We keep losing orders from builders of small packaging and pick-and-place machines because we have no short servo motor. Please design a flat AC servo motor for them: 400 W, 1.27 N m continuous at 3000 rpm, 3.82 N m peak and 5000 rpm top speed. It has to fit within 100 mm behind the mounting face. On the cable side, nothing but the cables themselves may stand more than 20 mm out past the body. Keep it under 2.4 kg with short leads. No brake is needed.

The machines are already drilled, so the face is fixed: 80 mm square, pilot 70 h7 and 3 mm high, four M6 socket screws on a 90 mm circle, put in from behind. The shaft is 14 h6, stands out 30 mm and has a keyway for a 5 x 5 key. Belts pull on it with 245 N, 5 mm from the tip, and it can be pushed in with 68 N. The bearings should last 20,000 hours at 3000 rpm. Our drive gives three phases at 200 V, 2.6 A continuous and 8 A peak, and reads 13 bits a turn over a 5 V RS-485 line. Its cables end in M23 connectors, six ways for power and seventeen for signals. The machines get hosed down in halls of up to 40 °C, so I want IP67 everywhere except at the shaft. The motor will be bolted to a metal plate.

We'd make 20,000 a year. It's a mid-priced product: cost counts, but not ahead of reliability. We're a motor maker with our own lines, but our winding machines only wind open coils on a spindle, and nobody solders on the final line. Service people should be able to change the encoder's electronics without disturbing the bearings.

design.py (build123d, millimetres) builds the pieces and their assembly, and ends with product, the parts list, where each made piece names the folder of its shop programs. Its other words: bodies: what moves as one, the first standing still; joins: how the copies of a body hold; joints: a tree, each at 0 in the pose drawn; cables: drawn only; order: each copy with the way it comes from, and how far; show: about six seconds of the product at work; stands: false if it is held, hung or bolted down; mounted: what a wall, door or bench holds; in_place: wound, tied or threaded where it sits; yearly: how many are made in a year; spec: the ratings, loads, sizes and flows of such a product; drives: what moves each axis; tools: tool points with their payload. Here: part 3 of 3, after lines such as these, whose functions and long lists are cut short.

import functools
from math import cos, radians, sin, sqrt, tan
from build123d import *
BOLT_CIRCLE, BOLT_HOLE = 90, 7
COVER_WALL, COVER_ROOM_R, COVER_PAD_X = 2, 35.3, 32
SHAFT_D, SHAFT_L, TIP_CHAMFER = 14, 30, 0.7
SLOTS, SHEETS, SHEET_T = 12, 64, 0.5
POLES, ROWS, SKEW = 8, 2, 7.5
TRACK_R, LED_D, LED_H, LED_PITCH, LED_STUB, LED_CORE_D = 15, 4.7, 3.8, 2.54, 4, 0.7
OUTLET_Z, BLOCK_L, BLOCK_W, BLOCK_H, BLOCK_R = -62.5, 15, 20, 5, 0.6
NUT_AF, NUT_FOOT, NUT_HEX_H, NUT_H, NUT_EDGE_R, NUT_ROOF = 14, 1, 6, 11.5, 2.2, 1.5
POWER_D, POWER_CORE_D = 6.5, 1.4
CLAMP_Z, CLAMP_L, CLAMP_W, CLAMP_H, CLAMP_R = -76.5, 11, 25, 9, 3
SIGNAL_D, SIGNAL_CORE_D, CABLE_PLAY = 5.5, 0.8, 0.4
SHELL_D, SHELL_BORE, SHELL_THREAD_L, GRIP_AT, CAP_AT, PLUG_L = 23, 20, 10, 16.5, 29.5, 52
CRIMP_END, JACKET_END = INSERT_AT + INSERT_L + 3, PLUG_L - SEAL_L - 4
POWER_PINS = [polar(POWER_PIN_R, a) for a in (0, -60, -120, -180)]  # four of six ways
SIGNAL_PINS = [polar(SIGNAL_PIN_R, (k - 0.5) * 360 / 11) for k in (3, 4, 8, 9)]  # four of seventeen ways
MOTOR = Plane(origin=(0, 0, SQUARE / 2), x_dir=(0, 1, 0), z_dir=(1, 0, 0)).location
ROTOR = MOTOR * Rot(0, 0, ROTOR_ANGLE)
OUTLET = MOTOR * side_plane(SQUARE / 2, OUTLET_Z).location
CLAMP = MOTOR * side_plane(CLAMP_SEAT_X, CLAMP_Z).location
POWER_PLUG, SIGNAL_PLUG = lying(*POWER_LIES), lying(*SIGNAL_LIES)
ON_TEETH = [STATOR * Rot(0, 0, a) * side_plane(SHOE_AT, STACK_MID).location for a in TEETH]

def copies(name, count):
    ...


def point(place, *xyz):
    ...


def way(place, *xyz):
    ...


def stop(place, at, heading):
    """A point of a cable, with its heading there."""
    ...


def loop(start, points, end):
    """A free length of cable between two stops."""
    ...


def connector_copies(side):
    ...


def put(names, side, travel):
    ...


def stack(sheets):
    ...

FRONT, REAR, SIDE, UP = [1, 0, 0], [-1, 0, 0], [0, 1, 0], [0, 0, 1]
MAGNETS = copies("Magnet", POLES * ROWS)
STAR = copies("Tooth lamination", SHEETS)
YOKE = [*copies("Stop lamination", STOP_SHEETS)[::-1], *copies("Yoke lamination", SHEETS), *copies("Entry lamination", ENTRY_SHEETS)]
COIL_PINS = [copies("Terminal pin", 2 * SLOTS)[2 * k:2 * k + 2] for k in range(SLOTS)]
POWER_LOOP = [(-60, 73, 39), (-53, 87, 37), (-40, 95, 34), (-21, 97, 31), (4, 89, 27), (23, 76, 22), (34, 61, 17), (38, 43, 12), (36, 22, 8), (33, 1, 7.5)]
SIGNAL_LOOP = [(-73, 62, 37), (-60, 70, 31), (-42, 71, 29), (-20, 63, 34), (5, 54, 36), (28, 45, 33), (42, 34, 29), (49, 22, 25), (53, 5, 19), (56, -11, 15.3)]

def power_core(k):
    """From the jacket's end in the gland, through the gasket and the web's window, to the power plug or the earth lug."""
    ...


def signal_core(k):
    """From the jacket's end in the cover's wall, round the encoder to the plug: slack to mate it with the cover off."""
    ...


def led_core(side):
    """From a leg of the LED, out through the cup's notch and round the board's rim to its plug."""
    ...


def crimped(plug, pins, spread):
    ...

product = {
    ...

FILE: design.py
    # Rails, both from the drive in its cabinet:
    #   200 V three-phase PWM, 2.6 A rated and 8 A peak: power connector, 4 x 0.5 mm2 cable (ETFE cores, 600 V, 150 C), power plug, header on the
    #   connection board, twelve coils in star; earth to the lug, on a toothed washer in the rear bracket's bare pocket.
    #   Red is U, white V and blue W. In that order they turn the shaft forward, anticlockwise seen from the load, and the encoder counts up.
    #   5 V, 0.1 A at most: signal connector, two shielded pairs, plug on the encoder board, which is to feed the receiver, and the LED by a lead and plug
    #   of its own, and is to answer on the RS-485 pair.
    # There is no brake, fan or winding sensor. Fuses and overload trip are the drive's; the stop button opens the contactor before it, and it shorts the phases.
    # The signal cable's braid runs its whole length and is clamped in the connector's shell; only its drain wire at the board is drawn
    "cables": [
        {"d": POWER_D, "finish": "#2e2c30 rubber",
         "through": [stop(OUTLET, (0, 0, 9), (0, 0, 1)), *loop(stop(OUTLET, (0, 0, BLOCK_H + NUT_FOOT + NUT_H), (0, 0, 1)), POWER_LOOP, stop(POWER_PLUG, (0, 0, PLUG_L), (0, 0, -1))),
                     stop(POWER_PLUG, (0, 0, JACKET_END), (0, 0, -1))]},
        {"d": SIGNAL_D, "finish": "#2e2c30 rubber",
         "through": [stop(MOTOR, (COVER_PAD_X + 2, 0, CLAMP_Z), (1, 0, 0)), *loop(stop(CLAMP, (0, 0, CLAMP_H + 1), (0, 0, 1)), SIGNAL_LOOP, stop(SIGNAL_PLUG, (0, 0, PLUG_L), (0, 0, -1))),
                     stop(SIGNAL_PLUG, (0, 0, JACKET_END), (0, 0, -1))]},
        *[{"d": POWER_CORE_D, "finish": f"{colour} plastic", "through": power_core(k)} for k, colour in enumerate(("red", "blue", "white", "green"))],
        *[{"d": POWER_CORE_D, "finish": f"{colour} plastic", "through": run} for colour, run in zip(("red", "white", "blue", "green"), crimped(POWER_PLUG, POWER_PINS, 0.35))],
        *[{"d": SIGNAL_CORE_D, "finish": f"{colour} plastic", "through": signal_core(k)} for k, colour in enumerate(("red", "black", "blue", "white", "grey"))],
        *[{"d": LED_CORE_D, "finish": f"{colour} plastic", "through": led_core(side)} for side, colour in ((-1, "black"), (1, "red"))],
        *[{"d": SIGNAL_CORE_D, "finish": f"{colour} plastic", "through": run} for colour, run in zip(("blue", "white", "red", "black"), crimped(SIGNAL_PLUG, SIGNAL_PINS, 0.25))],
    ],
    # Cables have no steps of their own: each lead comes as a harness, with the pieces of its outlet threaded on. Nothing is soldered on the closed motor.
    "order": [
        {"put": ["Frame-1"]},
        # the pins come moulded into their bobbin
        *[{"group": f"coil {k + 1}", "steps": [{"put": [f"Bobbin-{k + 1}"]}, put(COIL_PINS[k], REAR, 8), {"put": [f"Coil-{k + 1}"], "in_place": "wound"}]} for k in range(SLOTS)],
        {"group": "yoke", "steps": stack(YOKE)},
        {"group": "connection", "steps": [{"put": ["Connection board-1"]}, put("Power header-1", REAR, 5)]},
        {"group": "wound stator", "steps": [
            *stack(STAR),
            *[put(f"@coil {k + 1}", way(place, 0, 0, 1), 20) for k, place in enumerate(ON_TEETH)],
            put("@yoke", FRONT, 45),
            put("@connection", REAR, 10)]},
        put("@wound stator", REAR, 55),
        {"put": ["Front potting-1", "Rear potting-1"], "in_place": "poured"},
        {"group": "front end", "steps": [{"put": ["Front bracket-1"]}, put("Front O-ring-1", REAR, 10)]},
        {"group": "rotor", "steps": [
            {"put": ["Shaft-1"]},
            put("Core key-1", way(ROTOR, 1, 0, 0), 6),
            put("Rotor core-1", REAR, 60), put(MAGNETS[:POLES], REAR, 60),
            put("Rotor core-2", REAR, 45), put(MAGNETS[POLES:], REAR, 45),
            {"put": ["Magnet wrap-1"], "in_place": "wound"},
            put(["Rear inner ring-1", "Rear outer ring-1"], REAR, 25),
            put("Bearing retainer-1", FRONT, 50),
            put(["Front inner ring-1", "Front outer ring-1"], FRONT, 50),
            put("Retaining ring-1", FRONT, 40),
            put("@front end", FRONT, 50),
            put(copies("Retainer screw", 3), REAR, 65)]},
        put("@rotor", FRONT, 70),
        {"group": "rear end", "steps": [
            {"put": ["Rear bracket-1"]},
            put("Rear O-ring-1", FRONT, 10), put("Rear O-ring-2", REAR, 10),
            put("Wave washer-1", FRONT, 15), put("Creep ring-1", FRONT, 10),
            # the crimped cores pass the way one by one, and their contacts click into the power plug
            put("Outlet gasket-1", SIDE, 15), put("Outlet block-1", SIDE, 15), put(copies("Block screw", 2), SIDE, 20),
            put("Gland seal-1", SIDE, 10), put("Gland nut-1", SIDE, 15),
            put("Lock washer-1", REAR, 12), put("Earth lug-1", REAR, 12), put("Earth screw-1", REAR, 15)]},
        put("@rear end", REAR, 25),
        put(copies("Tie screw", 4), REAR, 75),
        put("Power plug-1", REAR, 15),
        {"group": "light source", "steps": [{"put": ["Encoder base-1"]}, put("Encoder LED-1", REAR, 12)]},
        put("@light source", REAR, 15),
        put(copies("Base screw", 2), REAR, 20),
        # Centring: with the hub screwed on a mandrel, the track is centred to 0.01 under a microscope and the index turned to the set screw; then the glue is cured.
        {"group": "disc", "steps": [{"put": ["Encoder hub-1"]}, put("Code disc-1", REAR, 5)]},
        # Gap: a gauge on the cup's rim holds the disc at the reticle's measured height less the gap, while the set screw is driven onto the flat through the notch.
        put("@disc", REAR, 15),
        put("Hub screw-1", way(ROTOR, 1, 0, 0), 20),
        # Aligning: the reticle is bonded under a microscope, within 0.01 of its place from the board's two dowel holes.
        {"group": "reader", "steps": [{"put": ["Encoder board-1"]}, put("Receiver-1", FRONT, 5), put("Fixed slit-1", FRONT, 5), put(["Encoder socket-1", "LED socket-1"], REAR, 5)]},
        put("@reader", REAR, 10),
        put(copies("Board screw", 3), REAR, 12),
        put("LED plug-1", REAR, 10),
        # Phasing: keys and flat bring the pole tracks within 2 degrees. With direct current in two phases holding the rotor, the base is turned in
        # its slots to the U track's edge, and its screws are tightened. Then the signal plug is passed through the cover and mated.
        put("Encoder plug-1", REAR, 10),
        put("Encoder cover-1", REAR, 25),
        put(copies("Cover screw", 4), REAR, 30),
        put("Cable bush-1", SIDE, 10), put("Cable ferrule-1", SIDE, 10), put("Cable clamp-1", SIDE, 15), put(copies("Clamp screw", 2), SIDE, 18),
        put("Front plate-1", FRONT, 35), put(copies("Plate screw", 3), FRONT, 40),
        put("Label-1", UP, 10),
        put(connector_copies("Power"), way(POWER_PLUG, 0, 0, -1), 30),
        put(connector_copies("Signal"), way(SIGNAL_PLUG, 0, 0, -1), 30),
    ],
    "show": [
        {"move": {"shaft": 90}, "seconds": 0.7},
        {"move": {"shaft": 180}, "seconds": 0.7},
        {"move": {"shaft": 1260}, "seconds": 2.4, "steady": True},
        {"move": {"shaft": 0}, "seconds": 2.4},
    ],
    "stands": False,
    "mounted": ["Front bracket-1"],
    "spec": {
        "grams": 2100,
        "volts": 200,  # three phases from the drive, not the mains
        "watts": 400,  # at the shaft; about 60 W more is lost as heat
        "ip": 67,  # with the connectors mated, and not at the shaft, which has no lip seal
        "mates": [["Front bracket-1", f"PCD {BOLT_CIRCLE}"]],
        "loads": [{"on": "Shaft-1", "newtons": 245, "way": [0, 0, -1], "at": point(MOTOR, 0, 0, SHAFT_L - 5)},
                  {"on": "Shaft-1", "newtons": 68, "way": REAR, "at": point(MOTOR, 0, 0, SHAFT_L)},
                  {"joint": "shaft", "newton_metres": 3.82}],
    },
}
